We need a palm-sized quadcopter camera drone for our gift range. It's for teenagers and adults who fly in the living room, or in the garden on a still evening. They watch live 720p video on their phone and fly with the phone or our 2.4 GHz handset. It will hit walls and curtains, so guard the propellers from the side and from above: a bump or a flat palm mustn't reach them. Pilots also need lights at the front to see which way it faces. We sell it under our own brand and a contract manufacturer builds it, about 200,000 a year. It's a cheap product, so cost matters at every step.

It has to fit inside 140 x 125 x 45 mm for the box and weigh under 60 g ready to fly. Work from a 3.7 V supply, about 15 W in hover, and 0.11 hours (6.6 minutes) of hover on a charge. At 3.7 V it should still lift at least 1.2 times its own weight, so it can recover from a flip. It should survive a 1.5 m drop onto a hard floor. People will want to fly again straight away with a spare battery, so changing it can't need tools. Charging is from any 5 V USB lead, and nobody should be able to fly it while it's plugged in. A broken propeller should be replaceable at home with a small screwdriver, no soldering. The stop key has to cut all four rotors.

The manufacturer is a typical toy and small-electronics plant: moulding, printing, welding, die cutting, stamping and board assembly in house, with outside suppliers for turned and cast metal, springs, wire goods, motors, cells and radio modules.

# The design

## What hover asks of each rotor

The target mass is 50 g. Mouldable walls may bring it to a little over 54 g, so I size for that: 13.6 g of thrust per rotor. I expect the centre of mass about 2.2 mm behind the rotors' centre. With the axes 61 mm apart front to rear, the rear pair carries 0.5 + 2.2/61 = 53.6 %, or 14.6 g each.

A 1.5 m drop brings 0.054 × 9.81 × 1.5 = 0.8 J, perhaps onto one foot or ring. That governs the frame, since full thrust is only 0.2 N per rotor.

Energy is 15 W × 0.11 h = 1.65 Wh, or 446 mAh at 3.7 V. The 450 mAh cell drawn here covers that only if it's run flat, so it's too small.

## Four rotors and a battery in 140 × 125 mm

The battery lies in a 25.2 mm wide hull between the left and right rotors. Each rotor's bore starts 14.3 mm from the centreline and is 46.4 mm across, with 2.8 mm of ring outside it. The width is 2 × (14.3 + 46.4 + 2.8) = 127 mm.

| Choice | Taken | Alternative, and why it loses |
|---|---|---|
| Propeller | 42 mm | 48 mm: 139 mm wide, 1 mm inside the limit. It turns slower but needs more torque: 2.18 V × 1.47 A = 3.2 W against 3.3 W, a 3 % gain |
| Drive | brushed coreless motor, direct | Geared: pays only with a large, slow propeller, and 55 mm makes the aircraft 153 mm wide. Brushless: four three-phase controllers are too dear here |
| Frame | two mouldings that meet at the rings' waist | One piece: three of each cage's ribs lie right over the struts, and a mould without side cores can't form the gap between them |
| Battery | slides out of the tail | Built in: 0.45 Ah at 0.45 A is an hour or more between flights |

## Motor, hub and pod

The motor is 7 × 16 mm, 17,000 rpm per volt, 0.5 ohm. That speed constant gives 0.56 mN m per ampere. I estimate 0.66 mN m at 32,000 rpm for hover, and 1.0 mN m at 39,000 rpm and 1.9 A for 20.5 g at full throttle. The motor's own bushes carry the rotor; there is no gearing.

The propeller is only pressed on. The top 1.2 mm of its bore, 0.95 ± 0.03 on the 1.0 shaft, is 0.02 to 0.08 tight; below that a 1.06 bore only guides it. Peak torque is 1.0 mN m / 0.5 mm = 2 N at the shaft's skin. At the loosest fit, about 17 MPa over 3.5 mm² with friction of 0.2 gives some 12 N when new. A grip along the whole bore, 12 mm², would take 40 N to pull off, and up to 4 × 40 = 160 N at the tightest fit. PP relaxes, so the fit needs an ageing test.

The can goes down into a pod that is also the landing foot. A seat of 6.9 mm grips its lower end and takes landings. Three fingers snap over its rounded top edge through a 6.6 mm opening. Slits free the fingers, so the 0.25 mm undercut strips off the mould.

## Guarding without trapping the propeller

The blade tips run 2.2 mm inside the ring. The cage's underside is 4.5 mm above the hub. Each ring has three slots in its outer corner. Its lower part there, a rail, belongs to the lower frame, so both halves of the slots are open at the joint and need no side cores. Four pegs on each rail press into the ring, 0.01 to 0.15 mm tight over the tolerance band.

The widest gap in the cage passes a 10.2 mm circle. It stops a palm, not a small finger. A closer mesh would cost thrust and mass. Children may be in the living room too, so the box and the manual warn pilots to keep small fingers away from the rotors. Whether a warning is enough is still a question for the buyer; if it isn't, the cage needs that closer mesh, and the lift has to be worked out again.

## A battery that can't be charged in flight

The pack is 62 mm long and 22.4 mm wide. Its USB socket is in its side wall, where the hull covers it until the pack is out. The pouch has 0.75 mm above it for swelling. Full throttle draws about 7.9 A, against 11 A from a 25 C cell and 10 A through the blade contacts.

The latch is a tongue in the pack's floor, 17 wide and 0.9 thick, behind the cell. It needs about 2.6 N/mm × 1.6 mm = 4 N at the thumb tab, and a rib of the lid stops it from being bent too far.

## Materials and tooling

At 200,000 a year every plastic piece earns its own mould. For a cheap product I keep side cores out of all of them.

| Piece | Material | Process | What it asks of the shape |
|---|---|---|---|
| Lower frame; guard frame | PP, bends in a crash | injection moulded | slots open at the joint; 3° where mould halves shut off |
| Propellers, two of each hand | PP | injection moulded | 0.8 mm crest so the blade fills |
| Canopy; camera housing | ABS, stiff | injection moulded | canopy walls about 1 mm, drafted |
| Top panel | ABS, blue | injection moulded, polished cavity | barbs stand past its edge |
| Visor | PC, diffusing | injection moulded | drawn forward |
| Battery tray, lid | ABS | injection moulded, then welded together | notches open at the rim |
| Video carrier | ABS | injection moulded, pins heat-staked | straight pins |
| Flight, light and charge boards | FR-4, 0.8 mm | etched and reflowed | parts on one side; the contact block hangs under the flight board |
| Foam pad, cell tape | foam | die cut | flat |

Motors, cell, camera, Wi-Fi module, switch, connectors and screws are bought.

## Boards and leads

The flight board lies over the battery, and the Wi-Fi module sits above it on the carrier. The module gives off up to 3.7 V × 0.25 A = 0.9 W, so there are vents in the canopy's tail and the hull's wings. LEDs on the light board shine through the visor. The canopy's roof has a springy tongue over the power switch.

Each motor's two 0.6 mm leads turn up inside the foot and lie in an open channel along the inner strut. Keepers with a 0.55 mm gap hold them. Nothing is threaded, but the leads are laid by hand. Motor plugs have 1.25 mm pitch and the light plug 1.0 mm, so they can't be swapped. The gates of the motors' transistors are pulled down, so a stop command or a reset leaves all four off.

## Assembly and a broken propeller

1. Press the motors into the lower frame and lay their leads.
2. Drop in the camera in its housing, the visor and the light board.
3. Fit the flight board with carrier and module, drive its two screws, and plug in.
4. Press on the propellers, then the guard frame.
5. Snap the panel into the canopy, set it on, and drive six screws from below.
6. Slide in the welded pack.

For a new propeller, the pack and six screws come out, the canopy lifts off, and the guard frame is pulled off its 16 tight pegs. No lead is unplugged. The user must squeeze the pod's fingers onto the motor while pulling the hub, or the motor may come out with it.

## Against the brief

The model that follows has none of the changes I still call for here. Those to the cell and the hub, and the buyer's answers on the USB socket and on small fingers, hold up its release.

| Target | Verdict |
|---|---|
| 140 × 125 × 45 mm | Met: 127 × 113 × 40 |
| Under 60 g | Not shown yet: I estimate 54.4 g with these walls, only 5.6 g under the limit and over the 50 g I aim for; the pieces have to be summed from the model's volumes, and again with the larger cell |
| About 15 W in hover at 3.7 V | To be tested: 4.1 A × 3.7 V = 15.2 W |
| 6.6 min hover | Missed in normal use: 0.45 Ah / 4.1 A = 6.6 min empties the cell; with 10 % kept back, 5.9 min. It needs a cell of over 4.1 A × 0.11 h / 0.9 = 0.50 Ah in a longer pack and hull; the mass, current and tail-heaviness that these add have to be worked out, and the lift with them |
| Lift 1.2 × weight at 3.7 V | To be tested: I estimate 19.5 g per rotor. The rear pair limits it to 2 × 19.5 / 0.536 = 73 g, 1.35 × 54 g |
| Guarded from a palm or wall | To be tested for how far the cage bends; small fingers can pass |
| 1.5 m drop | To be tested |
| Battery change without tools | Met: about 4 N lifts the thumb tab the 1.6 mm that frees the latch, and the pack slides out by hand |
| USB charging, not in flight | Missed in part: it charges with a Micro-B lead, and never in flight, but other USB plugs don't fit the pack. No one socket takes them all, so would the buyer rather have USB-C, for which room must be made beside the blade socket, or Micro-B with a lead in the box? |
| Propeller change with a screwdriver | Likely missed: six screws and 16 tight pegs must come out first, which is slow, and a new hub takes 12 N or more to pull off, up to 4 × 12 = 48 N at the tightest fit, less what the PP gives by yielding. The hub must let the screwdriver prise it up off the can; the room and the force for that have to be tried, and whether the shaft stays straight |
| Stop cuts all four rotors | To be tested with the firmware |
| Hits curtains | To be tested: if cloth stops a rotor, the controller has to drop all four within 0.2 s |
| 720p video, front lights | To be tested: the module is rated for 720p, but the live picture has to be tried on a phone in flight, and the LEDs for how well they show through the visor |
| Flown by phone or handset | To be tested: the phone's commands come through the Wi-Fi module, the handset's through the flight board's own radio |
| Cheap | Not costed; moulds, bought parts and the hand-laid leads have to be priced before release |

The other weak spots are the tail-heavy balance and possible sink marks where the rings are thick. Mass has to move forward when the hull is redrawn for the larger cell, and the rings must be cored further if the first mouldings sink.

design.py (build123d, millimetres) builds the pieces and their assembly, and ends with product, the parts list, where each made piece names the folder of its shop programs. Its other words: bodies: what moves as one, the first standing still; joins: how the copies of a body hold; joints: a tree, each at 0 in the pose drawn; after: joints that move first; holds_by: the pair that keeps a setting, or hand, or load; cables: drawn only; order: each copy with the way it comes from, and how far; show: about six seconds of the product at work; set: formed after fitting; comes_out: pulls right out; limbs: a latch, tab or flap that bends as part of its piece; yearly: how many are made in a year; spec: the ratings, loads, sizes and flows of such a product; drives: what moves each axis; balances: it walks, flies, swims or balances; tolerances: datums, sizes and fits that matter, by piece. Part 1 of 2:

FILE: design.py
"""Palm-sized quadcopter with caged propellers, a light visor and a Wi-Fi camera. The nose points to -y, its left side is +x."""
import functools
import math

from build123d import *


DRAFT = 1  # degrees, on walls
RIB_DRAFT = 0.5  # on ribs, bosses and bores
SHUT_OFF = 3  # on edges along which the mould's halves shut on each other
CORNER_R = 0.5  # inside corners of the ABS shells
PLAY = 0.2  # between moulded pieces that locate each other
LEAD_IN = 0.3  # on pegs, bores and pilots
HUB_BORE_BAND, RAIL_PEG_BAND = 0.03, 0.035  # plus or minus, on the propellers' bores, and on the rails' pegs and their holes

# Rotors
ROTOR_X, ROTOR_Y = 37.5, 30.5
CORNERS = {"front left": (1, -1), "front right": (-1, -1), "rear right": (-1, 1), "rear left": (1, 1)}
BLADE_ANGLES = {"front left": 51, "front right": 125, "rear right": 21, "rear left": 145}

# Guard rings
RING_BORE = 23.2  # radius at the top
RING_BOTTOM, RING_WAIST, RING_TOP = 24, 27.4, 31.8
RING_ROWS = [  # z, outer radius, how far a front and a rear ring swell toward the body, and the angle from the inner diagonal at which that dies out
    (RING_BOTTOM, 24.3, 4.5, 4.5, 80), (25.1, 25.2, 4.4, 4.4, 68), (26.2, 25.8, 4.5, 4.5, 60), (RING_WAIST, 26, 4.5, 4.5, 60),
    (29, 25.7, 4.5, 4.1, 60), (30.5, 24.9, 4.3, 3, 60), (RING_TOP, 23.9, 3.6, 1.2, 60)]
RING_WALL, RING_SKIN = 1, 0.8  # on either side of the pocket under the swelling
POCKET_STEPS = [((2, 31), (30.4, 29.2)), ((30, 44), (29.3, 28.9))]  # angles, and its top in a front and a rear ring
SLOT_ANGLES, SLOT_LENGTH = (-40, 0, 40), 14
SLOT_FLARE = [(21, 4.9), (27, 2.1)]  # distance from the rotor, and the slot's height there
RAIL_END, RAIL_KEY = (24.5, 65.5), 25  # radius and angle of the rail's ends, which lean like a keystone's so that it can't be pushed in
RAIL_PEG_ANGLES, RAIL_PEG_R, RAIL_PEG_D, RAIL_PEG_H, RAIL_PEG_GRIP = (-60, -20, 20, 60), 24.4, 1.25, 2, 0.08  # pressed into the ring
LEAD_NOTCH_W, LEAD_NOTCH_TOP = 3, 26.6

# Cages
CAGE_TOP, CAGE_DEPTH, CAGE_KNEE = 35.2, 1.3, 16.5
CAGE_BOW = (20.4, 34)  # radius and height halfway down a spoke
HOOP_R, THIN_RIB = 13.5, 1
THIN_RIB_ANGLES = (-60, 60, 180)
SPOKE_W, SPOKE_ANGLES = 2.1, (-109, 109)
FORK_W, FORK_SLOT, FORK_SLOT_END = 5.6, 2.2, 23
CAGE_EDGE_R, SPOKE_EDGE_R = 0.35, 0.25

# Deck of the guard frame
DECK_TOP, DECK_T = 29, 1.2
WEB_X, WEB_Y = 23.5, 12  # the web between a front and a rear ring
WEB_BLEND_Y, WEB_BLEND_R = 5.7, 3.5  # its outer wall curves into both
WEB_WALL = 2  # leads the melt into the rings
DECK_ROOM_Y = 21
FRONT_BAR, TAIL_BAR = (-28.6, -26), (36, 40)
SEAM = 0.15  # between the frames, and round the canopy

# Canopy
NOSE_Y, TAIL_Y = -39.7, 40
ROOF_ROWS = [  # y, half width and height of the crease, and the crown over it
    (-42, 12.1, 29.9, 0.4), (-28, 9.8, 35, 0.6), (-14, 8.8, 38, 0.8), (0, 8.7, 39.2, 0.8),
    (14, 8.7, 39.1, 0.8), (28, 9, 37.7, 0.8), (42, 9.5, 34.7, 0.9)]
FLANK = [(0, 0), (5.2, 5.1), (15, 9.6)]  # out and down from the crease
FLANK_INSET = 0.4  # inner faces move in by this share of their depth, which keeps the wall even
CANOPY_SIDE = [(12.4, NOSE_Y), (12.9, -32), (13.3, -24), (14, -17), (15.5, -11.5), (18.7, -6.5), (21.2, -2.5), (21.8, 0.8),
               (20.9, 4.3), (18.6, 8.3), (16.2, 12.5), (14.4, 18), (13.5, 24), (13.1, 31), (12.9, TAIL_Y)]
CREASE_R = 1.5  # the creases are rounded inside, under the panel and on its ledge
CANOPY_WALL, ROOF_T = 1, 1
CANOPY_LEAN = 1.3  # its side wall leans in so far up to the crown
CROWN_Z = 41
PANEL_FRONT = [(9.4, -23.2)]
PANEL_SIDE = [(11, -22), (11.3, -18), (11.8, -13.7), (12.7, -10), (14.5, -6.8), (16.6, -4.2), (18.2, -1.3), (18.5, 1.6), (17.4, 4.7),
              (15.5, 7.6), (13.4, 11.1), (12, 15.1), (11.3, 21)]
PANEL_BACK = [(9.8, 22), (6.2, 22), (4.6, 16)]
PANEL_GAP, RECESS_R = 0.4, 0.25  # the groove round the panel, and the radius at its bottom
HOOK_X, HOOK_W, HOOK_T, HOOK_BARB, HOOK_NOSE = 7.7, 2.2, 1.1, 0.65, 1.3  # four hooks under the panel, which widen toward their roots
HOOK_ROWS = [(PANEL_FRONT[0][1], -1, 30.4), (PANEL_BACK[0][1], 1, 32.2)]  # the panel's edge, the way out, and z of the catch
LEDGE_OPENING = (20.8, -17, 14.5)  # width, from y, to y
THIN_ROOF = (-24.8, 23.8)  # before and behind these the roof carries no ledge
BUTTON_Y, BUTTON_R, BUTTON_SLOT = 22.6, 3.2, 0.6
BUTTON_NECK, BUTTON_ROOT = (2.3, 24.8), (3, 26.8)
BUTTON_RING_R, BUTTON_MARK, BUTTON_MARK_DEPTH = 1.5, 0.5, 0.15
STEM_Y, STEM_D, STEM_GAP = 20.6, 1.6, 0.1  # it stands clear of the switch
BUTTON_HINGE_X, BUTTON_HINGE_Y, BUTTON_HINGE_T = 5, (24.5, 30), 0.9  # the tongue and the roof round its root are thinned from inside
VENT_W, TAIL_VENT_XS, TAIL_VENT_H = 1.4, (-5, -2.5, 0, 2.5, 5), 2.8  # cooling air for the video module

# Hull of the lower frame
HULL_X, HULL_WALL, HULL_EDGE_R = 12.6, 1, 1
BELLY_Z, BELLY_Y = 15.5, -28
NOSE_LEAN = 16
FLOOR_Z = BELLY_Z + HULL_WALL
WING_Y, WING_EDGE_R = 15.5, 23.4  # plates that close the deck from below
CHIN_OUTSIDE = [(12.55, 26.8), (9.4, 24.2), (6, 23.6), (3.25, 26.3)]  # x, z: two cheeks, and an arch over the camera
CHIN_INSIDE = [(11.55, 27.1), (9, 25), (6.3, 24.4), (3.6, 27.1)]
CHIN_Z = 23.3
TOOTH_X, TOOTH_H = 8.8, 3  # the belly's front corners stand as two teeth beside the camera
VISOR_X, VISOR_T = 9.5, 1
VISOR_EAR_X, VISOR_EAR_Z = (9.4, 11), 27.2  # the ears end 0.6 short of the hull's walls, which leaves room for the gate's vestige
NOSE_SCREWS, WING_SCREWS, TAIL_SCREWS = [(8, -30.5), (-8, -30.5)], [(16.5, 0), (-16.5, 0)], [(8.2, 31.3), (-8.2, 31.3)]
SCREW_D, SCREW_L, SCREW_HEAD_D, SCREW_HEAD_H = 1.4, 5, 2.7, 1.1  # thread-forming
PILOT_D, CLEARANCE_D, COUNTERBORE_D, BOSS_D, CUP_D = 1.1, 1.6, 3.1, 3.2, 4.9
CUP_BOTTOM, SCREW_SEAT_Z, CUP_TOP = 21.5, 24.8, 25.8
TAIL_SEAT_Z, TAIL_CUP_TOP = 28.7, 29.7  # the tail screws' heads lie above the pack
CEILING_Z, TAB_X, TAB_YS, TAB_L = 27.35, 10.2, (0, 22), 6  # tabs that guide the pack's top and carry the flight board
EAR_STOP_L = 3  # ahead of each ear of the flight board; the frame is gated on these
MOUTH_FLARE, RAMP_L = 0.5, 1.5  # lead-ins for the pack
RIB, ABS_RIB = 0.9, 1.2
WING_VENTS, WING_VENT_L = [(x, y) for x in (18, -18) for y in (4.5, -4.5)], 6
GATE_W, GATE_ROOM = 4, 0.6  # the guard frame is gated under each web, and the wing is notched round the vestige
FLOOR_WINDOWS, FLOOR_WINDOW = [(0, -8), (0, 6), (0, 20)], (15, 11.5)

# Struts, pods and feet
STRUT_CENTRE, STRUT_R = (-2, 39), 30.3  # the arc of a strut's underside, as radius and z about its rotor
STRUT_ANGLES, STRUT_W, STRUT_DEPTH = (-60, 60), 2.8, 1.7
CHANNEL_STRUT_W, CHANNEL_STRUT_DEPTH, CHANNEL_W, CHANNEL_FLOOR, CHANNEL_START = 3.8, 2.2, 1.5, 0.9, 6.6
GUSSET_YS, GUSSET_EDGE = (0.9, 1.75), [(17, 15.4), (25, 18.6), (38, 21.2)]  # two ribs carry that strut on under the wing to the hull
POD_R, POD_WAIST, POD_TOP = 4.65, 9.3, 23
POD_LIP_D, POD_LIP_Z = 6.6, 21.8
POD_MOUTH_D, GRIP_D, GRIP_H = 7.4, 6.9, 1.8  # the seat and a rib on each of the three fingers grip the 7 mm can
FINGER_RIB_W = 2.6
KEEPER_RS, KEEPER_W, KEEPER_GAP = (12, 19.5), 2, 0.55  # fingers over the leads in the channel
FORK_R, LEAD_FORK = 27.5, (1.6, 1.3, 3.2)  # length, gap and height of a fork on the wing, which keeps the leads under the ring's notch
PAD_R, PAD_W, PAD_TOP = 5.1, 2.2, 21.8
POD_SLIT_ANGLES, POD_SLIT_W, POD_SLIT_BOTTOM = (-86, -34, 34, 86), 0.9, 15.5
FOOT_R, FOOT_H, FOOT_EDGE_R, FOOT_SHOULDER, FOOT_WALL = 2.65, 4, 1.2, 5.5, 0.9
WINDOW_ANGLES, WINDOW_W, WINDOW_TOP = (-120, 0, 120), 3.1, 10.1
DUCT_R, DUCT_W = 5.6, 3.4  # the bulge of the foot in which the leads turn up

# Coreless motor 7 x 16 and propeller
MOTOR_D, MOTOR_L, MOTOR_SHAFT_D, MOTOR_SHAFT_L, MOTOR_NOSE_D = 7, 16, 1, 5.5, 2.5
MOTOR_Z, LEAD_D = 22, 0.6  # its front face, and its 28 AWG leads
PROP_Z, HUB_D, HUB_H, HUB_BORE_D, HUB_BORE_DEPTH = 23.4, 3.8, 6, 0.95, 4.1
HUB_GRIP, HUB_GUIDE_D = 1.2, 1.06  # the bore grips only this length at the shaft's end, and guides the shaft below it
PROP_R, PROP_PITCH, ROOT_ANGLE, BLADE_Z, BLADE_RISE, BLADE_CAMBER = 21, 22, 32, 3.3, 0.5, 0.03
BLADE_ROWS = [  # radius, leading and trailing edge
    (1, 1.4, -1.4), (4, 2, -2), (8, 2.8, -3.1), (12, 3.2, -3.6), (16, 2.95, -3.05), (18.5, 2.4, -2.3), (20.2, 1.6, -1.4), (PROP_R, 0.6, -0.5)]
BLADE_T, BLADE_CREST, BLADE_WALL = 0.8, 0.42, 0.7  # at its crest, that share of the chord back, and the least that fills between nose and tail
BLADE_NOSE, BLADE_TAIL, BLADE_EDGE = 0.6, 1.2, 0.2  # a round nose and a tapered tail run out to the land on which the mould parts

# Camera
LENS_Y, LENS_Z, BEZEL_R, BEZEL_EDGE_R = -33.8, 20.5, 4.6, 0.8
DISH_R, DISH_DEPTH, LENS_HOLE_D = 3.4, 0.7, 3.2
CAMERA_SIZE, CAMERA_BASE, CAMERA_BARREL_D, CAMERA_BARREL, CAMERA_SEAT = 5, 2.2, 4.4, 2.4, 1.7
CAMERA_FLANGE_X, CAMERA_FLANGE_T = 6.6, 1
CAMERA_FLANGE_Y = BELLY_Y + HULL_WALL

# Boards and what stands on them
BOARD_T, BOARD_Z, BOARD_X, BOARD_Y, BOARD_CORNER_R = 0.8, 28.1, 11.4, (-22.5, 28.4), 1
BOARD_TOP = BOARD_Z + BOARD_T
BOARD_EAR_X, BOARD_EAR_Y = 12.5, (19, 25)
BOARD_SCREWS, BOARD_CRUSH = [(8.4, -19.5), (-8.4, -19.5)], 0.04
SOCKET_PITCH, SOCKET_H, SOCKET_MOUTH, SOCKET_BACK, PLUG_OUT, PLUG_H = 1.25, 3.4, 2.6, 1.6, 1.3, 2.2
PLUG_GRIP = 0.05
MOTOR_SOCKET_X, MOTOR_SOCKET_Y = 7.6, 5
LIGHT_SOCKET_AT, VIDEO_SOCKET_AT = (0, -17.6, 0), (-7.4, 17, 90)  # x, y, turn
LIGHT_PITCH, LIGHT_SOCKET_W, LIGHT_SOCKET_H, LIGHT_PLUG = 1, 4, 2.9, (3, 5, 1.8)  # JST SH, which no motor's plug enters
LIGHT_PLUG_OUT = 2
SWITCH_Y, SWITCH_SIZE, SWITCH_KNOB_D, SWITCH_H, SWITCH_TRAVEL = 21, (4.2, 3.2, 1.8), 1.8, 2.5, 0.25  # PTS810, at its longest travel
BAROMETER_AT, FOAM_SIZE, FOAM_T, FOAM_CORNER_R = (-8, -14.7), 5, 3, 1
CARRIER_X, CARRIER_Y, CARRIER_LEG_D, CARRIER_H, CARRIER_T, CARRIER_RIM, CARRIER_PIN_D = 8.5, 10.7, 2.4, 4.6, 1, 2.6, 1.2
STAKE_D, STAKE_H, STAKE_TAPER = 2.4, 0.55, 25  # the heads of the carrier's pins, staked under the flight board and over the video module
VIDEO_SIZE, VIDEO_SHIELD_H = (20, 26, 0.8), 2.4
LIGHT_BOARD_X, LIGHT_BOARD_Y, LIGHT_BOARD_H, LIGHT_BOARD_CORNER = 11.3, -33, 3.15, (1.4, 1.2)
LIGHT_GUIDE = [(10.2, 25.5), (12, 27), (12, DECK_TOP), (10.3, DECK_TOP)]  # ribs behind the light board
LIGHT_PADS, EYE_LED_X = [(1.8, 0.15), (3.1, 0.15)], 7.3

# Battery pack, from its front face and underside
PACK_Y, PACK_L, PACK_X, PACK_WALL, TRAY_H, PACK_NOSE = -17.6, 62, 11.2, 0.9, 9.65, 1
LID_T = 0.95
GRIP_RIB_YS, GRIP_RIB_H = (59, 61.5), 1  # on its tail, which stands out of the hull
CELL_T, CELL_W, CELL_L, CELL_BOARD, CELL_FRONT = 7.5, 20, 37.5, (17, 4, 3.3), 8  # a 752035 pouch with its protection board
TAPE_SIZE, TAPE_Y = (16, 22, 0.5), 28.5
LATCH_W, LATCH_SLOT, LATCH_ROOT, LATCH_END = 17, 1, 45.5, 60.1
LATCH_CATCH, LATCH_RAMP, LATCH_BARB, LATCH_PLAY, THUMB_L, THUMB_H = 55.1, 3, 0.9, 0.3, 1.6, 3.5
LATCH_ANGLE, LATCH_LIFT = 7.5, 2  # it is free at this angle; a rib of the lid stops its tip so far up
CHARGE_BOARD_Z, CHARGE_BOARD_X, CHARGE_BOARD_Y, CHARGE_BOARD_NOTCH = 5.15, 10.1, (1, 11.7), (9.1, 10.6)
CHARGE_BOARD_TOP = CHARGE_BOARD_Z + BOARD_T
USB_AT, USB_SIZE, USB_MOUTH, USB_TONGUE = (-10.8, 5.9), (5, 7.5, 2.6), (6.9, 1.85), (5, 0.6)  # USB Micro-B, covered by the hull while the pack is in
CHARGE_LAMP_AT, LAMP_HOLE_D = (6.6, 10.3), 1.2
CELL_LEAD_D, CELL_LEAD_PADS, SENSE_LEAD_D, SENSE_LEAD_PAD = 1.2, [(5.4, 3), (8.2, 4.3)], 0.5, (8.2, 6.4)
PACK_SOCKET, PACK_PIN_Y = (8, 5, 3.5), 4
BLADE_PITCH, CONTACT_BLADE = 4, (0.5, 3.4, 2)
CONTACT_Z = FLOOR_Z + CHARGE_BOARD_TOP + PACK_SOCKET[2] / 2
CONTACT_PIN_Y, CONTACT_PIN_D, CONTACT_GAP = -12.8, 1, 0.3  # the hull stops the pack, and spares the solder

LOW = (Align.CENTER, Align.CENTER, Align.MIN)


def tan(degrees):
    return math.tan(math.radians(degrees))


def polar(radius, degrees):
    return radius * math.cos(math.radians(degrees)), radius * math.sin(math.radians(degrees))


def rotor_place(side, end):
    """On the floor under a rotor, with x along the outward diagonal."""
    return Location((side * ROTOR_X, end * ROTOR_Y, 0), (0, 0, math.degrees(math.atan2(end, side))))


def turned(angles):
    return [Rotation(0, 0, angle) for angle in angles]


ROTOR_PLACES = [rotor_place(*corner) for corner in CORNERS.values()]


def block(xs, ys, zs, taper=0):
    """A box between limits, drafted from the first height to the second."""
    with BuildPart() as part:
        with BuildSketch(Plane.XY.offset(zs[0])):
            with Locations((sum(xs) / 2, sum(ys) / 2)):
                Rectangle(abs(xs[1] - xs[0]), abs(ys[1] - ys[0]))
        extrude(amount=zs[1] - zs[0], taper=taper)
    return part.part


def posts(places, diameter, z0, z1, taper=0):
    """Round posts of that diameter at z0, narrowing toward z1."""
    ends = diameter / 2, diameter / 2 - abs(z1 - z0) * tan(taper)
    with BuildPart() as part:
        with Locations(*[(x, y, min(z0, z1)) for x, y in places]):
            if taper:
                Cone(*(ends if z1 > z0 else ends[::-1]), abs(z1 - z0), align=LOW)
            else:
                Cylinder(diameter / 2, abs(z1 - z0), align=LOW)
    return part.part


def pegs(places, diameter, z0, z1):
    """Drafted pegs from z0 up, with a lead-in at z1."""
    tip = z1 - LEAD_IN
    with BuildPart() as part:
        add(posts(places, diameter, z0, tip, DRAFT))
        add(posts(places, diameter - 2 * (tip - z0) * tan(DRAFT), tip, z1, 30))
    return part.part


def turned_body(points, angles=(0, 360)):
    """A section of (radius, z) points, revolved about z between two angles."""
    with BuildPart() as part:
        with BuildSketch(Plane.XZ.rotated((0, 0, angles[0]))):
            with BuildLine():
                Polyline(*points, close=True)
            make_face()
        revolve(axis=Axis.Z, revolution_arc=angles[1] - angles[0])
    return part.part


def prism(plane, points, start, end):
    """A section on that plane, drawn along its normal from start to end."""
    with BuildPart() as part:
        with BuildSketch(plane.offset(start)):
            with BuildLine():
                Polyline(*points, close=True)
            make_face()
        extrude(amount=end - start, dir=plane.z_dir)
    return part.part


def ramp(y, z, rise, xs, length=RAMP_L):
    """What a lead-in takes off the edge at y, z: it rises so far there, and runs out ahead of it."""
    return prism(Plane.YZ, [(y - length, z), (y + length, z), (y + length, z + 2 * rise)], *sorted(xs))


def both_sides(points):
    return [*points, *[(-x, y) for x, y in reversed(points)]]


def plan(front, side, back, grow=0.0, lean=0.0):
    """A symmetric outline with straight ends and curved sides, grown all round and then narrowed by lean."""
    points = [Vector(p) for p in both_sides([*front, *side, *back])]
    moved = []
    for before, point, after in zip(points[-1:] + points, points, points[1:] + points[:1]):
        a, b = ((q - p).normalized().cross(Vector(0, 0, 1)) for p, q in ((before, point), (point, after)))
        moved.append(point + (a + b) * (grow / (1 + a.dot(b))) - Vector(math.copysign(lean, point.X), 0))
    first, last = len(front), len(front) + len(side) - 1
    with BuildSketch() as sketch:
        with BuildLine():
            Spline(*moved[first:last + 1])
            Polyline(*moved[last:len(moved) - last])
            Spline(*moved[len(moved) - last - 1:len(moved) - first])
            Polyline(*moved[len(moved) - first - 1:], *moved[:first + 1])
        make_face()
    return sketch.sketch


def plan_prism(face, z0, z1):
    with BuildPart() as part:
        with BuildSketch(Plane.XY.offset(z0)):
            add(face)
        extrude(amount=z1 - z0, dir=(0, 0, 1))
    return part.part


# ---------------------------------------------------------------- guard frame

def ring_outline(radius, swell, spread):
    """A circle that swells toward -x."""
    bulge = lambda angle: math.cos(math.pi / 2 * min(abs(angle - 180) / spread, 1)) ** 2
    with BuildSketch() as sketch:
        with BuildLine():
            points = [polar(radius + swell * bulge(angle), angle) for angle in range(90, 450, 15)]
            Spline(*points, periodic=True)
        make_face()
    return sketch.sketch


@functools.cache
def ring_slots():
    with BuildPart() as slots:
        for angle in SLOT_ANGLES:
            for distance, height in SLOT_FLARE:
                with BuildSketch(Plane.YZ.rotated((0, 0, angle)).offset(distance)):
                    with Locations((0, RING_WAIST)):
                        SlotOverall(SLOT_LENGTH, height)
            loft(ruled=True)
    return slots.part


def rail_corner(play=0.0):
    """The outer corner of a ring, under its waist: the rail's share."""
    end, along = Vector(polar(*RAIL_END)), Vector(polar(1, RAIL_END[1] + RAIL_KEY))
    end += Vector(polar(play, RAIL_END[1] + RAIL_KEY + 90))
    side = [(p.X, p.Y) for p in (end - along * 4, end + along * 6)]
    with BuildPart() as corner:
        with BuildSketch(Plane.XY.offset(RING_WAIST)):
            Polygon((30, -side[1][1]), (30, side[1][1]), *side[::-1], *[(x, -y) for x, y in side], align=None)
        extrude(amount=-8, taper=-SHUT_OFF)
    return corner.part


def cage_section(start, inset=0.0):
    """A spoke from the side: flat as far as the knee, then bowed down into the ring."""
    end, top, bottom = RING_BORE + 0.35, CAGE_TOP - inset, CAGE_TOP - CAGE_DEPTH + inset
    high, low = RING_TOP - 0.05 - 1.5 * inset, RING_TOP - CAGE_DEPTH - 0.5 + 1.5 * inset
    with BuildSketch() as section:
        with BuildLine():
            Polyline((CAGE_KNEE, bottom), (start, bottom), (start, top), (CAGE_KNEE, top))
            ThreePointArc((CAGE_KNEE, top), (CAGE_BOW[0], CAGE_BOW[1] - inset), (end, high))
            Line((end, high), (end, low))
            ThreePointArc((end, low), (CAGE_BOW[0], CAGE_BOW[1] - CAGE_DEPTH - 0.2 + inset), (CAGE_KNEE, bottom))
        make_face()
        fillet(section.vertices().filter_by_position(Axis.X, CAGE_KNEE - 0.1, CAGE_KNEE + 0.1), 5)
    return section.sketch


@functools.cache
def cage():
    """A hoop on a slotted spoke, two broad spokes and three thin ribs."""
    with BuildPart() as rib:
        with BuildSketch(Plane.XZ):
            add(cage_section(HOOP_R, 0.15))
        extrude(amount=THIN_RIB / 2, both=True)
        fillet([edge for edge in rib.edges() if abs(edge.tangent_at(0.5).X) > 0.3], CAGE_EDGE_R)
    with BuildPart() as hoop:
        gap = math.degrees(math.asin((FORK_W + FORK_SLOT) / 4 / HOOP_R))
        with BuildSketch(Plane.XZ.rotated((0, 0, gap))):
            with Locations((HOOP_R, CAGE_TOP - CAGE_DEPTH / 2)):
                RectangleRounded(THIN_RIB, CAGE_DEPTH - 0.15, CAGE_EDGE_R)
        revolve(axis=Axis.Z, revolution_arc=360 - 2 * gap)
    with BuildPart() as part:
        with BuildSketch(Plane.XZ.rotated((0, 0, 180))):
            add(cage_section(0))
        revolve(axis=Axis.Z)
        with BuildSketch(Plane.XY.offset(RING_WAIST)):
            for angle in SPOKE_ANGLES:
                with Locations(polar(13, angle)):
                    Rectangle(26, SPOKE_W, rotation=angle)
            with Locations((14, 0)):
                SlotCenterToCenter(28, FORK_W)
            with Locations(((FORK_SLOT_END - FORK_SLOT / 2) / 2, 0)):
                SlotOverall(FORK_SLOT_END + FORK_SLOT / 2, FORK_SLOT, mode=Mode.SUBTRACT)
        extrude(amount=10, mode=Mode.INTERSECT)
        tops = part.faces().filter_by(lambda face: face.normal_at().Z > 0.3)
        sides = part.faces().filter_by(lambda face: abs(face.normal_at().Z) < 0.01 and math.hypot(face.center().X, face.center().Y) < RING_BORE)
        fillet([edge for edge in tops.edges() if edge in sides.edges()], SPOKE_EDGE_R)
        add(hoop.part)
        with Locations(*turned(THIN_RIB_ANGLES)):
            add(rib.part)
    return part.part


@functools.cache
def guard_ring(rear):
    with BuildPart() as ring:
        for z, radius, *swells, spread in RING_ROWS:
            with BuildSketch(Plane.XY.offset(z)):
                add(ring_outline(radius, swells[rear], spread))
        loft()
        add(rail_corner(SEAM), mode=Mode.SUBTRACT)
        add(ring_slots(), mode=Mode.SUBTRACT)
        add(posts([(0, 0)], 2 * RING_BORE, RING_TOP, RING_BOTTOM, -DRAFT), mode=Mode.SUBTRACT)
        add(cage())
        add(pegs(rail_peg_places(), RAIL_PEG_D - RAIL_PEG_GRIP, RING_WAIST, RING_WAIST + RAIL_PEG_H + PLAY), mode=Mode.SUBTRACT)
    return ring.part


def rail_peg_places():
    return [polar(RAIL_PEG_R, angle) for angle in RAIL_PEG_ANGLES]


@functools.cache
def deck_hollows():
    """All that is cored out of the guard frame from below."""
    ceiling = DECK_TOP - DECK_T
    _, radius, swell, _, spread = RING_ROWS[0]
    with BuildPart() as hollows:
        add(block((-WEB_X + WEB_WALL, WEB_X - WEB_WALL), (-DECK_ROOM_Y, DECK_ROOM_Y), (RING_BOTTOM - 1, ceiling), DRAFT))
        for (side, end), place in zip(CORNERS.values(), ROTOR_PLACES):
            with BuildPart(mode=Mode.PRIVATE) as pocket:
                for angles, tops in POCKET_STEPS:
                    first, last = sorted(180 + side * end * angle for angle in angles)
                    with BuildSketch(Plane.XY.offset(RING_BOTTOM - 1)):
                        Polygon(polar(20, first), polar(35, first), polar(35, last), polar(20, last), align=None)
                    extrude(amount=tops[end > 0] - RING_BOTTOM + 1, taper=DRAFT)
                for z, inset in ((RING_BOTTOM - 2, 0), (RING_TOP, 0.2)):
                    with BuildSketch(Plane.XY.offset(z)):
                        add(ring_outline(radius - RING_SKIN - inset, swell, spread))
                loft(ruled=True, mode=Mode.INTERSECT)
            add(place * pocket.part)
        with Locations(*ROTOR_PLACES):
            add(posts([(0, 0)], 2 * (RING_BORE + RING_WALL) + 0.2, RING_TOP, RING_BOTTOM - 2, DRAFT), mode=Mode.SUBTRACT)
            add(block((-RING_BORE - 3, -RING_BORE + 0.6), (-LEAD_NOTCH_W / 2, LEAD_NOTCH_W / 2), (RING_BOTTOM - 1, LEAD_NOTCH_TOP)))
    return hollows.part


def hull_room(ys):
    """The way for the hull's walls through the deck, wider below."""
    return prism(Plane.XZ, both_sides([(HULL_X + SEAM + 0.1, RING_BOTTOM - 1), (HULL_X + SEAM, RING_WAIST), (HULL_X + SEAM + 0.1, RING_TOP + 1)]), -ys[1], -ys[0])


def tail_bar_ramp():
    """Leads the pack's top into the bay."""
    return ramp(TAIL_BAR[1], RING_WAIST, MOUTH_FLARE, (-HULL_X + HULL_WALL / 2, HULL_X - HULL_WALL / 2))


@functools.cache
def make_guard_frame():
    with BuildPart() as frame:
        for z in (RING_BOTTOM, DECK_TOP):
            with BuildSketch(Plane.XY.offset(RING_WAIST)):
                Rectangle(2 * (WEB_X + WEB_BLEND_R), 2 * WEB_Y)
                with GridLocations(2 * (WEB_X + WEB_BLEND_Y), 1, 2, 1):
                    RectangleRounded(2 * WEB_BLEND_Y, 2 * WEB_BLEND_Y, WEB_BLEND_R, mode=Mode.SUBTRACT)
            extrude(amount=z - RING_WAIST, taper=DRAFT)
        with Locations(*ROTOR_PLACES):
            add(posts([(0, 0)], 2 * RING_BORE + RING_WALL, RING_BOTTOM, DECK_TOP), mode=Mode.SUBTRACT)
        add([place * guard_ring(end > 0) for (_, end), place in zip(CORNERS.values(), ROTOR_PLACES)])
        add(hull_room((-50, 50)), mode=Mode.SUBTRACT)
        add(deck_hollows(), mode=Mode.SUBTRACT)
        for bar in (FRONT_BAR, TAIL_BAR):
            add(block((-HULL_X - 1, HULL_X + 1), bar, (RING_WAIST, DECK_TOP)))
        add(plan_prism(plan([], CANOPY_SIDE, [], SEAM), DECK_TOP, RING_TOP + 1), mode=Mode.SUBTRACT)  # the canopy's seat
        add(plan_prism(plan([], CANOPY_SIDE, [], -CANOPY_WALL), RING_WAIST, RING_TOP) & block((-25, 25), (-WEB_Y, WEB_Y), (20, 40)), mode=Mode.SUBTRACT)
        add(tail_bar_ramp(), mode=Mode.SUBTRACT)
    return frame.part


# ---------------------------------------------------------------- canopy and top panel

@functools.cache
def roof(depth=0.0):
    """A crowned top between two creases, and hollow flanks that fall from them; or the same so deep under the skin."""
    with BuildPart() as part:
        for y, half, height, crown in ROOF_ROWS:
            x, z = half - depth * FLANK_INSET, height - depth
            flank = [(x + out, z - down) for out, down in FLANK]
            with BuildSketch(Plane.XZ.offset(-y)) as section:
                with BuildLine():
                    Spline((x, z), (x / 2, z + 0.65 * crown), (0, z + crown), (-x / 2, z + 0.65 * crown), (-x, z))
                    ThreePointArc([(-u, v) for u, v in flank])
                    Polyline((-flank[-1][0], flank[-1][1]), (-flank[-1][0], 15), (flank[-1][0], 15), flank[-1])
                    ThreePointArc(flank[::-1])
                make_face()
                if depth >= ROOF_T:
                    fillet(section.vertices().group_by(Axis.Y)[-1], CREASE_R)
        loft()
    return part.part


def canopy_walls(inset=0.0, z0=DECK_TOP):
    """The canopy's plan, leaning in as it rises."""
    with BuildPart() as part:
        for z in (z0, CROWN_Z):
            rise = (z - DECK_TOP) / (CROWN_Z - DECK_TOP)
            with BuildSketch(Plane.XY.offset(z)):
                add(plan([], CANOPY_SIDE, [], -inset - 0.3 * rise, CANOPY_LEAN * rise))
        loft(ruled=True)
    return part.part


def canopy_bay(depth, ys, closed):
    """The room under a length of roof of that thickness, with round corners. A closed bay has them at its ends too."""
    with BuildPart() as bay:
        add(roof(depth))
        add(canopy_walls(CANOPY_WALL, DECK_TOP - 2), mode=Mode.INTERSECT)
        add(block((-25, 25), ys, (BELLY_Z, CROWN_Z)), mode=Mode.INTERSECT)
        tops = bay.faces().filter_by(lambda face: face.normal_at().Z > 0.3)
        upright = bay.faces().filter_by(lambda face: abs(face.normal_at().Z) < 0.3)
        walls = upright.filter_by(Plane.XZ, reverse=True)
        corners = [edge for edge in bay.edges() if sum(edge in wall.edges() for wall in walls) == 2]
        fillet([*corners, *[edge for edge in tops.edges() if edge in (upright if closed else walls).edges()]], CORNER_R)
    return bay.part


def canopy_rooms():
    """Under the ledge, the nose, the tail and the button."""
    front, back = THIN_ROOF
    return [canopy_bay(2 * ROOF_T, (front - 1, back + 1), False), canopy_bay(ROOF_T, (NOSE_Y, front), True), canopy_bay(ROOF_T, (back, TAIL_Y), True),
            posts([(0, BUTTON_Y)], 2 * (BUTTON_R + BUTTON_SLOT), DECK_TOP, CROWN_Z) & roof(ROOF_T)]


def panel_prism(grow=0.0):
    return plan_prism(plan(PANEL_FRONT, PANEL_SIDE, PANEL_BACK, grow), DECK_TOP - 2, CROWN_Z)


def panel_recess():
    with BuildPart() as recess:
        add(panel_prism(PANEL_GAP))
        add(roof(ROOF_T), mode=Mode.SUBTRACT)
        floor = recess.faces().filter_by(lambda face: face.normal_at().Z < -0.3)
        sides = recess.faces().filter_by(lambda face: abs(face.normal_at().Z) < 0.01).sort_by(SortBy.AREA)[-2:]
        fillet([edge for edge in floor.edges() if edge in sides.edges()], RECESS_R)
    return recess.part


def roof_height(x, y):
    return max(point.Z for point, _ in roof().find_intersection_points(Axis((x, y, 0), (0, 0, 1))))


def button_slot():
    """The slot that frees the button's tongue: round the pad, then flaring back to the root."""
    with BuildSketch() as sketch:
        with Locations((0, BUTTON_Y)):
            Circle(BUTTON_R + BUTTON_SLOT / 2)
            Circle(BUTTON_R - BUTTON_SLOT / 2, mode=Mode.SUBTRACT)
        flare = [(0, BUTTON_Y - 4.4), BUTTON_NECK, BUTTON_ROOT]
        Polygon(*both_sides(flare[1:]), align=None, mode=Mode.SUBTRACT)
        for side in (1, -1):
            neck, root = (Vector(side * x, y) for x, y in flare[1:])
            SlotCenterPoint((neck + root) / 2, root, BUTTON_SLOT)
    return sketch.sketch


def button_hinge():
    """The hollow under the tongue's neck and root."""
    return block((-BUTTON_HINGE_X, BUTTON_HINGE_X), BUTTON_HINGE_Y, (DECK_TOP + 5, CROWN_Z), DRAFT) & roof(BUTTON_HINGE_T)


def hook_blocks(half_width, along, heights, taper=0):
    """A block at each of the panel's hooks; along is measured out from the panel's edge, heights from the catch."""
    with BuildPart() as blocks:
        for edge, way, catch in HOOK_ROWS:
            for x in (HOOK_X, -HOOK_X):
                add(block((x - half_width, x + half_width), [edge + way * out for out in along], [catch + z for z in heights], taper))
    return blocks.part


def hook_holes():
    return hook_blocks(HOOK_W / 2 + 0.6, (-HOOK_T - HOOK_BARB - 0.2, PLAY / 2), (0, 9))


def tail_vents():
    with BuildPart() as vents:
        for x in TAIL_VENT_XS:
            add(block((x - VENT_W / 2, x + VENT_W / 2), (TAIL_Y - 2, TAIL_Y + 1), (DECK_TOP, DECK_TOP + TAIL_VENT_H), DRAFT))
    return vents.part


@functools.cache
def make_canopy():
    seats = [(NOSE_SCREWS, CUP_TOP, SCREW_SEAT_Z), (WING_SCREWS, CUP_TOP, SCREW_SEAT_Z), (TAIL_SCREWS, TAIL_CUP_TOP, TAIL_SEAT_Z)]
    with BuildPart() as inner:  # bosses, ribs and posts
        for places, foot, _ in seats:
            add(posts(places, BOSS_D, foot, CROWN_Z, -DRAFT))
        for x, y in NOSE_SCREWS:  # these keep the light board down
            add(block((x - ABS_RIB / 2, x + ABS_RIB / 2), (LIGHT_BOARD_Y - 1.5, y), (DECK_TOP + SEAM, DECK_TOP + 7), -RIB_DRAFT))
        for side in (1, -1):  # and these clamp the flight board on the hull's tabs, at its middle and its ears
            for y, xs in zip(TAB_YS, ((TAB_X + 0.3, WING_SCREWS[0][0] - 1), (BOARD_X - 0.3, BOARD_EAR_X + 0.1))):
                add(block([side * x for x in xs], (y - ABS_RIB / 2, y + ABS_RIB / 2), (BOARD_TOP - BOARD_CRUSH, CROWN_Z), -RIB_DRAFT))
        add(hook_blocks(HOOK_W / 2 + 0.2, (SEAM, SEAM + ABS_RIB), (0, 9), -RIB_DRAFT))  # catches
        add(posts([(0, STEM_Y)], STEM_D, BOARD_TOP + SWITCH_H + STEM_GAP, CROWN_Z, -RIB_DRAFT))
        add(roof(ROOF_T / 2), mode=Mode.INTERSECT)
    with BuildPart() as mark:
        with BuildSketch(Plane.XY.offset(CROWN_Z)):
            with Locations((0, BUTTON_Y)):
                Circle(BUTTON_RING_R + BUTTON_MARK / 2)
                Circle(BUTTON_RING_R - BUTTON_MARK / 2, mode=Mode.SUBTRACT)
                Circle(BUTTON_MARK)
        extrude(amount=-5)
        add(roof(BUTTON_MARK_DEPTH), mode=Mode.SUBTRACT)
    width, front, back = LEDGE_OPENING
    with BuildPart() as canopy:
        add(roof())
        add(canopy_walls(), mode=Mode.INTERSECT)
        for room in canopy_rooms():
            add(room, mode=Mode.SUBTRACT)
        add(inner.part)
        add(panel_recess(), mode=Mode.SUBTRACT)
        with BuildSketch(Plane.XY.offset(CROWN_Z)):
            with Locations((0, (front + back) / 2)):
                RectangleRounded(width, back - front, 2)
            add(button_slot())
        extrude(amount=-8, mode=Mode.SUBTRACT)
        add([mark.part, hook_holes(), tail_vents(), button_hinge()], mode=Mode.SUBTRACT)
        for places, foot, seat in seats:
            pilot_top = seat + SCREW_L + 0.7
            add(posts(places, PILOT_D + LEAD_IN, foot, foot + LEAD_IN / 2, 45), mode=Mode.SUBTRACT)
            add(posts(places, PILOT_D, foot, pilot_top), mode=Mode.SUBTRACT)
            if places is WING_SCREWS:  # these run out under the panel
                add(posts(places, PILOT_D, pilot_top, CROWN_Z), mode=Mode.SUBTRACT)
            else:  # cored on, against sink marks
                add(posts(places, PILOT_D, pilot_top, roof_height(*places[0]) - ROOF_T - 0.3, 2 * DRAFT), mode=Mode.SUBTRACT)
    return canopy.part


@functools.cache
def make_top_panel():
    with BuildPart() as hooks:
        for edge, way, catch in HOOK_ROWS:
            tip, top = catch - HOOK_NOSE, catch + 9
            section = [(0, top), (0.1, catch - 0.05), (HOOK_BARB, catch - 0.05), (HOOK_BARB, catch - 0.35), (0, tip),
                       (0.05 - HOOK_T, tip), (-0.1 - HOOK_T, top)]
            add(prism(Plane.YZ, [(edge + way * out, z) for out, z in section], -10, 10))
        add(hook_blocks(HOOK_W / 2, (-2, 2), (-HOOK_NOSE, 9), -SHUT_OFF), mode=Mode.INTERSECT)
        add(roof(ROOF_T / 2), mode=Mode.INTERSECT)
    with BuildPart() as panel:
        add(roof())
        add(panel_prism(), mode=Mode.INTERSECT)
        add(roof(ROOF_T), mode=Mode.SUBTRACT)
        add(hooks.part)
    return panel.part


# ---------------------------------------------------------------- lower frame and visor

def nose_y(z, depth=0.0):
    """The leaning nose face at that height, or a plane so deep behind it."""
    return NOSE_Y + (DECK_TOP - z) * tan(NOSE_LEAN) + depth / math.cos(math.radians(NOSE_LEAN))


def strut_point(radius, inset=0.0):
    """Radius and z on a strut's underside, or on an arc so far above it."""
    return radius, STRUT_CENTRE[1] - math.sqrt((STRUT_R - inset) ** 2 - (radius - STRUT_CENTRE[0]) ** 2)


def strut_band(width, low, high, top, taper):
    """A curved bar along +x between two arcs."""
    with BuildPart() as band:
        with BuildSketch(Plane.XZ):
            with Locations(STRUT_CENTRE):
                Circle(STRUT_R - low)
                Circle(STRUT_R - high, mode=Mode.SUBTRACT)
        extrude(amount=width, both=True)
        add(block((POD_R - 0.8, RING_BORE + 1.2), (-width / 2, width / 2), (POD_WAIST, top), taper), mode=Mode.INTERSECT)
    return band.part


def pod_slits():
    """With the leads' slit, they free the three fingers."""
    with BuildPart() as slits:
        with Locations(*turned(POD_SLIT_ANGLES)):
            add(block((POD_LIP_D / 2, POD_R + 0.1), (-POD_SLIT_W / 2, POD_SLIT_W / 2), (POD_SLIT_BOTTOM, POD_TOP + 2), -DRAFT))
    return slits.part


@functools.cache
def pod_unit():
    """A motor sleeve with its foot, on three struts, with the rail that closes the ring's slots."""
    lower = [(radius, z) for z, radius, *_ in RING_ROWS if z <= RING_WAIST]
    inside = RING_BORE + 0.1
    with BuildPart() as rail:
        with BuildSketch(Plane.XZ.rotated((0, 0, -90))):
            with BuildLine():
                Spline(*lower)
                Polyline(lower[-1], (inside + 0.05, RING_WAIST), (inside, RING_BOTTOM), lower[0])
            make_face()
        revolve(axis=Axis.Z, revolution_arc=180)
        add(rail_corner(), mode=Mode.INTERSECT)
        add(ring_slots(), mode=Mode.SUBTRACT)
        add(pegs(rail_peg_places(), RAIL_PEG_D, RING_WAIST, RING_WAIST + RAIL_PEG_H))
    with BuildPart() as pod:
        with BuildSketch(Plane.XZ) as section:
            Polygon((0, 0), (FOOT_R - 0.1, 0), (FOOT_R, FOOT_H), (POD_R - 0.07, FOOT_SHOULDER), (POD_R, POD_WAIST),
                    (POD_R - (POD_TOP - POD_WAIST) * tan(DRAFT), POD_TOP), (0, POD_TOP), align=None)
            fillet(section.vertices().group_by(Axis.Y)[0].sort_by(Axis.X)[-1], FOOT_EDGE_R)
            fillet(section.vertices().group_by(Axis.Y)[-1].sort_by(Axis.X)[-1], 0.3)
        revolve(axis=Axis.Z)
        duct = [(-1, 2), (-1.9, 2), (-DUCT_R + 0.07, FOOT_SHOULDER - 0.3), (-DUCT_R, POD_WAIST), (-1, POD_WAIST)]
        add(prism(Plane.XZ, duct, -2, 2) & block((-7, 0), (-DUCT_W / 2, DUCT_W / 2), (POD_WAIST, 1), DRAFT))
        with Locations(*turned(STRUT_ANGLES)):
            add(block((3, PAD_R), (-PAD_W / 2, PAD_W / 2), (POD_WAIST, PAD_TOP), DRAFT))
            add(strut_band(STRUT_W, 0, STRUT_DEPTH, RING_BOTTOM + STRUT_DEPTH, DRAFT))
        with Locations(*turned([180])):
            add(block((3, DUCT_R), (-DUCT_W / 2, DUCT_W / 2), (POD_WAIST, POD_SLIT_BOTTOM - 0.5), RIB_DRAFT))
            add(strut_band(CHANNEL_STRUT_W, 0, CHANNEL_STRUT_DEPTH, RING_BOTTOM, DRAFT))
            add(strut_band(CHANNEL_W, CHANNEL_FLOOR, CHANNEL_STRUT_DEPTH + 1, POD_TOP + 2, -RIB_DRAFT), mode=Mode.SUBTRACT)
            add(lead_slit(), mode=Mode.SUBTRACT)
            for radius in KEEPER_RS:
                add(keeper_window(radius, CHANNEL_FLOOR + LEAD_D + 0.05), mode=Mode.SUBTRACT)
                add(lead_keeper(radius))
            length, gap, height = LEAD_FORK
            for side in (1, -1):
                add(block((FORK_R - length / 2, FORK_R + length / 2), (side * gap / 2, side * (gap / 2 + HULL_WALL)), (RING_BOTTOM, RING_BOTTOM + height), 2 * DRAFT))
        add(pod_hollow(), mode=Mode.SUBTRACT)
        add(pod_lips())
        add([pod_slits(), pod_windows()], mode=Mode.SUBTRACT)
        add(rail.part)
    return pod.part


def pod_hollow():
    """The motor's bore and seat, and under them the hollow foot with the duct for the leads."""
    seat, neck, grip, mouth = MOTOR_Z - MOTOR_L, FOOT_R - FOOT_WALL, GRIP_D / 2, POD_MOUTH_D / 2
    with BuildPart() as hollow:
        add(turned_body([(0, FOOT_WALL), (neck - 0.1, FOOT_WALL), (neck, FOOT_H + 0.45), (grip - 0.5, seat), (grip, seat), (grip + GRIP_H * tan(DRAFT), seat + GRIP_H),
                         (mouth, MOTOR_Z), (mouth + LEAD_IN / 3, POD_TOP), (0, POD_TOP)]))
        duct = [(0, FOOT_H - 0.4), (-2.3, FOOT_H - 0.4), (-DUCT_R + FOOT_WALL + 0.05, FOOT_SHOULDER + 0.1), (-DUCT_R + FOOT_WALL, POD_WAIST), (0, POD_WAIST)]
        add(prism(Plane.XZ, duct, -2, 2) & block((-7, 1), (-CHANNEL_W / 2 + 0.1, CHANNEL_W / 2 - 0.1), (FOOT_H - 1, POD_WAIST), -RIB_DRAFT))
    return hollow.part


def pod_lips():
    """Each finger's rib bears on the can's side, and its lip, with a lead-in above, on the can's rounded edge."""
    lip, grip, wall = POD_LIP_D / 2, GRIP_D / 2, POD_MOUTH_D / 2 + 0.25
    root = grip + (POD_LIP_Z - WINDOW_TOP) * tan(RIB_DRAFT)
    with BuildPart() as lips:
        with Locations(*turned(WINDOW_ANGLES)):
            add(block((1, POD_R), (-FINGER_RIB_W / 2, FINGER_RIB_W / 2), (WINDOW_TOP, POD_TOP), RIB_DRAFT))
        add(turned_body([(wall, WINDOW_TOP), (grip, WINDOW_TOP), (root, POD_LIP_Z), (lip, POD_LIP_Z + root - lip), (lip, MOTOR_Z + 0.5),
                         (MOTOR_D / 2, POD_TOP), (wall, POD_TOP)]), mode=Mode.INTERSECT)
    return lips.part


def pod_windows():
    """Three windows that show the can, open below as far in as the foot."""
    inner, half = FOOT_R + 0.05, WINDOW_W / 2 + ((WINDOW_TOP + FOOT_H) / 2 - FOOT_WALL) * tan(SHUT_OFF)
    with BuildPart() as windows:
        with Locations(*turned(WINDOW_ANGLES)):
            add(block((1, POD_R + 2), (-half, half), (FOOT_WALL, WINDOW_TOP), SHUT_OFF))
        add(turned_body([(inner, FOOT_WALL), (POD_R + 1, FOOT_WALL), (POD_R + 1, WINDOW_TOP), (GRIP_D / 2 - 0.3, WINDOW_TOP), (inner, FOOT_SHOULDER)]), mode=Mode.INTERSECT)
    return windows.part


def lead_keeper(radius):
    """Reaches over the channel from one wall; the leads are pushed past its tip."""
    reach = block((radius - KEEPER_W / 2, radius + KEEPER_W / 2), (-CHANNEL_W / 2 - 0.6, CHANNEL_W / 2 - KEEPER_GAP), (POD_WAIST, RING_BOTTOM))
    return strut_band(CHANNEL_STRUT_W, CHANNEL_FLOOR + LEAD_D + 0.05, CHANNEL_STRUT_DEPTH + 0.25, RING_BOTTOM, 0) & reach


def keeper_window(radius, height):
    """The opening in the channel's floor through which a keeper is moulded."""
    half = KEEPER_W / 2 + 0.05
    top = strut_point(radius + half, CHANNEL_STRUT_DEPTH)[1]
    reach = block((radius - half, radius + half), (-2, 2), (top, POD_WAIST), -SHUT_OFF)
    return strut_band(CHANNEL_W + 0.4, -1, height, RING_BOTTOM, RIB_DRAFT) & reach


def lead_slit():
    """Open from above, so that the leads go down with the motor and lie on in the channel."""
    return block((2, CHANNEL_START), (-CHANNEL_W / 2 + 0.02, CHANNEL_W / 2 - 0.02), (POD_WAIST, POD_TOP + 2), -RIB_DRAFT)


def gussets():
    """The ribs under the four channelled struts."""
    wing = RING_BOTTOM - HULL_WALL / 2
    under_strut = [strut_point(radius, CHANNEL_FLOOR / 3) for radius in (23, 21.5, 20, 18.5, GUSSET_EDGE[0][0])]
    side = [(-radius, z) for radius, z in (*GUSSET_EDGE, (GUSSET_EDGE[-1][0], wing), (WING_EDGE_R + 0.3, wing), *under_strut)]
    with BuildPart() as pair:
        for way in (1, -1):
            add(block((-40, -10), [way * y for y in GUSSET_YS], (wing, BELLY_Z - 1), RIB_DRAFT))
        add(prism(Plane.XZ, side, -3, 3), mode=Mode.INTERSECT)
    with BuildPart() as ribs:
        with Locations(*ROTOR_PLACES):
            add(pair.part)
        Box(2 * HULL_X - HULL_WALL, 100, 100, mode=Mode.SUBTRACT)
    return ribs.part


def behind_nose(front, back):
    """All that lies between two planes parallel to the nose face."""
    low, high = BELLY_Z - 1, DECK_TOP + 1
    return prism(Plane.YZ, [(nose_y(low, front), low), (nose_y(low, back), low), (nose_y(high, back), high), (nose_y(high, front), high)], -20, 20)


def visor_opening(play=0.0):
    """Two eyes and the strip between them, as a way through the nose."""
    eye = [(VISOR_X - play, DECK_TOP), *[(x - play * (x > 7), z + play) for x, z in CHIN_INSIDE[1:]]]
    return prism(Plane.XZ, both_sides(eye), -LENS_Y + 1, 45)

def camera_way():
    return block((-BEZEL_R - PLAY / 2, BEZEL_R + PLAY / 2), (LENS_Y - PLAY, CAMERA_FLANGE_Y), (BELLY_Z - 1, DECK_TOP), -RIB_DRAFT)


def hull_counterbores():
    """Cored from below."""
    with BuildPart() as bores:
        add(posts(NOSE_SCREWS + WING_SCREWS, COUNTERBORE_D, SCREW_SEAT_Z, CUP_BOTTOM - 1, -RIB_DRAFT))
        add(posts(BOARD_SCREWS, 1.5, BOARD_Z - SCREW_L - 1, BELLY_Z - 1, -DRAFT))
    return bores.part


def tab_spans():
    """Inner edge, front and back of each tab over the pack; the last is the lug of a tail screw."""
    x, y = TAIL_SCREWS[0]
    return [*((TAB_X, at - TAB_L / 2, at + TAB_L / 2) for at in TAB_YS), (x - CUP_D / 2, y - CUP_D / 2, y + CUP_D / 2)]


def tab_windows():
    """The ways up through the floor, by which the tabs are moulded and the tail screws driven."""
    with BuildPart() as windows:
        for side in (1, -1):
            for x, front, back in tab_spans():
                xs = (side * (x - 0.05), side * (HULL_X - HULL_WALL - 0.02))
                heights = (CEILING_Z, BELLY_Z - 1)
                add(block(xs, (front - 0.05, back + 0.05), heights, -SHUT_OFF) & block((0, xs[1]), (front - 1, back + 1), heights, -RIB_DRAFT))
                add(ramp(back, CEILING_Z, MOUTH_FLARE * 0.8, xs, RAMP_L / 2) & block(xs, (front, back + 0.05), (CEILING_Z, BOARD_Z)))
        add(posts(TAIL_SCREWS, COUNTERBORE_D, TAIL_SEAT_Z, CEILING_Z, -RIB_DRAFT))
    return windows.part


def tooth_gaps():
    """Between the camera and the belly's front corners."""
    with BuildPart() as gaps:
        for side in (1, -1):
            add(block((side * BEZEL_R, side * TOOTH_X), (BELLY_Y - 1, CAMERA_FLANGE_Y + CAMERA_FLANGE_T), (BELLY_Z + TOOTH_H, BELLY_Z - 1), -SHUT_OFF))
    return gaps.part


@functools.cache
def make_lower_frame():
    slope = tan(DRAFT)
    outer = [(HULL_X - (RING_BOTTOM - BELLY_Z) * slope, BELLY_Z), (HULL_X, RING_BOTTOM), (HULL_X - (DECK_TOP - RING_BOTTOM) * slope, DECK_TOP)]
    inner = [(HULL_X - HULL_WALL - 0.2, FLOOR_Z), (HULL_X - HULL_WALL, DECK_TOP + 1)]
    ear0, ear1 = BOARD_EAR_Y[0] - SEAM, BOARD_EAR_Y[1] + SEAM
    wall_top = [(ear1 + 2, RING_WAIST), (ear1 + 2, BOARD_TOP), (ear1, BOARD_TOP), (ear1, BOARD_Z),  # a seat for the board's ears
                (ear0, BOARD_Z), (ear0, RING_WAIST)]
    side = [(TAIL_Y + 0.2, BELLY_Z), (TAIL_Y, RING_WAIST), *wall_top, (FRONT_BAR[0] - SEAM, RING_WAIST), (FRONT_BAR[0] - SEAM, DECK_TOP),
            (NOSE_Y, DECK_TOP), (nose_y(CHIN_Z), CHIN_Z), (BELLY_Y, CHIN_Z), (BELLY_Y + 0.15, BELLY_Z)]
    side_room = [(TAIL_Y + 1, FLOOR_Z), (TAIL_Y + 1, DECK_TOP + 1), (CAMERA_FLANGE_Y - 0.2, DECK_TOP + 1), (CAMERA_FLANGE_Y, FLOOR_Z)]
    with BuildPart() as frame:
        with BuildSketch(Plane.XZ) as section:
            Polygon(*both_sides(outer), align=None)
            fillet(section.vertices().group_by(Axis.Y)[0], HULL_EDGE_R)
        extrude(amount=50, both=True)
        add(prism(Plane.YZ, side, -20, 20), mode=Mode.INTERSECT)
        add(prism(Plane.XZ, both_sides([(14, BELLY_Z), (14, CHIN_OUTSIDE[0][1]), *CHIN_OUTSIDE]), -BELLY_Y, 45), mode=Mode.SUBTRACT)
        add(prism(Plane.XZ, both_sides(inner), -50, 50) & prism(Plane.YZ, side_room, -20, 20), mode=Mode.SUBTRACT)
        add(prism(Plane.XZ, both_sides([inner[1], *CHIN_INSIDE]), -CAMERA_FLANGE_Y - 0.5, 45) & behind_nose(HULL_WALL, 20), mode=Mode.SUBTRACT)
        add(visor_opening(), mode=Mode.SUBTRACT)
        add(camera_way(), mode=Mode.SUBTRACT)
        with BuildSketch(Plane.XY.offset(RING_BOTTOM)):  # wings
            Rectangle(2 * WEB_X, 2 * WING_Y)
            Rectangle(2 * HULL_X - HULL_WALL, 2 * WING_Y, mode=Mode.SUBTRACT)
            with GridLocations(2 * ROTOR_X, 2 * ROTOR_Y, 2, 2):
                Circle(WING_EDGE_R, mode=Mode.SUBTRACT)
            with Locations(*WING_VENTS):
                SlotOverall(WING_VENT_L, VENT_W, mode=Mode.SUBTRACT)
            with GridLocations(2 * WEB_X, 1, 2, 1):
                RectangleRounded(2 * (WEB_WALL + GATE_ROOM), GATE_W + 2 * GATE_ROOM, GATE_ROOM, mode=Mode.SUBTRACT)
        extrude(amount=-HULL_WALL)
        # Screw cups, board posts, pack stops, and guides for the camera's flange and the light board
        add(posts(NOSE_SCREWS, CUP_D, CHIN_Z, CUP_TOP))
        add(posts(WING_SCREWS, CUP_D, CUP_BOTTOM, CUP_TOP))
        add(posts(BOARD_SCREWS, BOSS_D, BOARD_Z, FLOOR_Z - 0.2, -DRAFT))
        for x, y in BOARD_SCREWS:
            add(block((x - 0.55, x + 0.55), (y, PACK_Y), (FLOOR_Z - 0.2, CONTACT_Z), RIB_DRAFT))
            add(block((x, math.copysign(HULL_X - 0.5, x)), (y - 0.55, y + 0.55), (FLOOR_Z - 0.2, CONTACT_Z - 1), RIB_DRAFT))
            groove = CAMERA_FLANGE_Y + CAMERA_FLANGE_T + PLAY
            add(block((math.copysign(BEZEL_R - 0.5, x), math.copysign(HULL_X - 0.5, x)), (groove, groove + 1.1), (FLOOR_Z - 0.2, CONTACT_Z - 1), RIB_DRAFT))
            guide = [(math.copysign(u, x), z) for u, z in LIGHT_GUIDE]
            add(prism(Plane.XZ, guide, -LIGHT_BOARD_Y - SEAM - RIB, -LIGHT_BOARD_Y - SEAM))
        for side in (1, -1):  # stops for the board's ears, tabs over the pack, and the flare of the bay's mouth
            stop = [(HULL_X - HULL_WALL, RING_BOTTOM), (HULL_X, RING_BOTTOM), (HULL_X + 0.06, TAIL_CUP_TOP), (HULL_X - HULL_WALL + 0.06, TAIL_CUP_TOP)]
            add(prism(Plane.XZ, [(side * x, z) for x, z in stop], -ear0, EAR_STOP_L - ear0))
            wall = side * (HULL_X - 0.15)
            for (x, front, back), top in zip(tab_spans(), (BOARD_Z, BOARD_Z, BOARD_TOP)):
                add(block((side * max(x, TAIL_SCREWS[0][0]), wall), (front, back), (CEILING_Z, top)))
            flare = [(0, TAIL_Y - 2 * RAMP_L), (HULL_X - HULL_WALL - 0.3, TAIL_Y - 2 * RAMP_L), (HULL_X - HULL_WALL + MOUTH_FLARE - 0.05, TAIL_Y + 1), (0, TAIL_Y + 1)]
            with BuildSketch(Plane.XY.offset(FLOOR_Z)):
                Polygon(*[(side * x, y) for x, y in flare[::side]], align=None)
            extrude(amount=DECK_TOP - FLOOR_Z, taper=-DRAFT, mode=Mode.SUBTRACT)
        add(ramp(TAIL_Y + 0.2, FLOOR_Z, -MOUTH_FLARE * 0.8, (-PACK_X - PLAY, PACK_X + PLAY), RAMP_L / 2), mode=Mode.SUBTRACT)
        add(posts(TAIL_SCREWS, CUP_D - 0.1, CEILING_Z, TAIL_CUP_TOP))
        add([hull_counterbores(), tab_windows(), tooth_gaps()], mode=Mode.SUBTRACT)
        add(posts(TAIL_SCREWS, CLEARANCE_D, TAIL_SEAT_Z, TAIL_CUP_TOP), mode=Mode.SUBTRACT)
        add(posts(NOSE_SCREWS + WING_SCREWS, CLEARANCE_D, SCREW_SEAT_Z, CUP_TOP), mode=Mode.SUBTRACT)
        add(posts(BOARD_SCREWS, PILOT_D, BOARD_Z - SCREW_L, BOARD_Z), mode=Mode.SUBTRACT)
        add(posts(BOARD_SCREWS, PILOT_D + LEAD_IN, BOARD_Z, BOARD_Z - LEAD_IN / 2, 45), mode=Mode.SUBTRACT)
        with BuildSketch(Plane.XY.offset(BELLY_Z)):
            with Locations(*FLOOR_WINDOWS):
                RectangleRounded(*FLOOR_WINDOW, 2)
        extrude(amount=HULL_WALL, mode=Mode.SUBTRACT)
        catch = PACK_Y + LATCH_CATCH + LATCH_PLAY  # the latch's window
        add(block((-LATCH_W / 2 - 0.5, LATCH_W / 2 + 0.5), (catch - LATCH_RAMP - 1.5, catch), (BELLY_Z, FLOOR_Z)), mode=Mode.SUBTRACT)
        with Locations(*ROTOR_PLACES):
            add(pod_unit())
        add(gussets())
    return frame.part
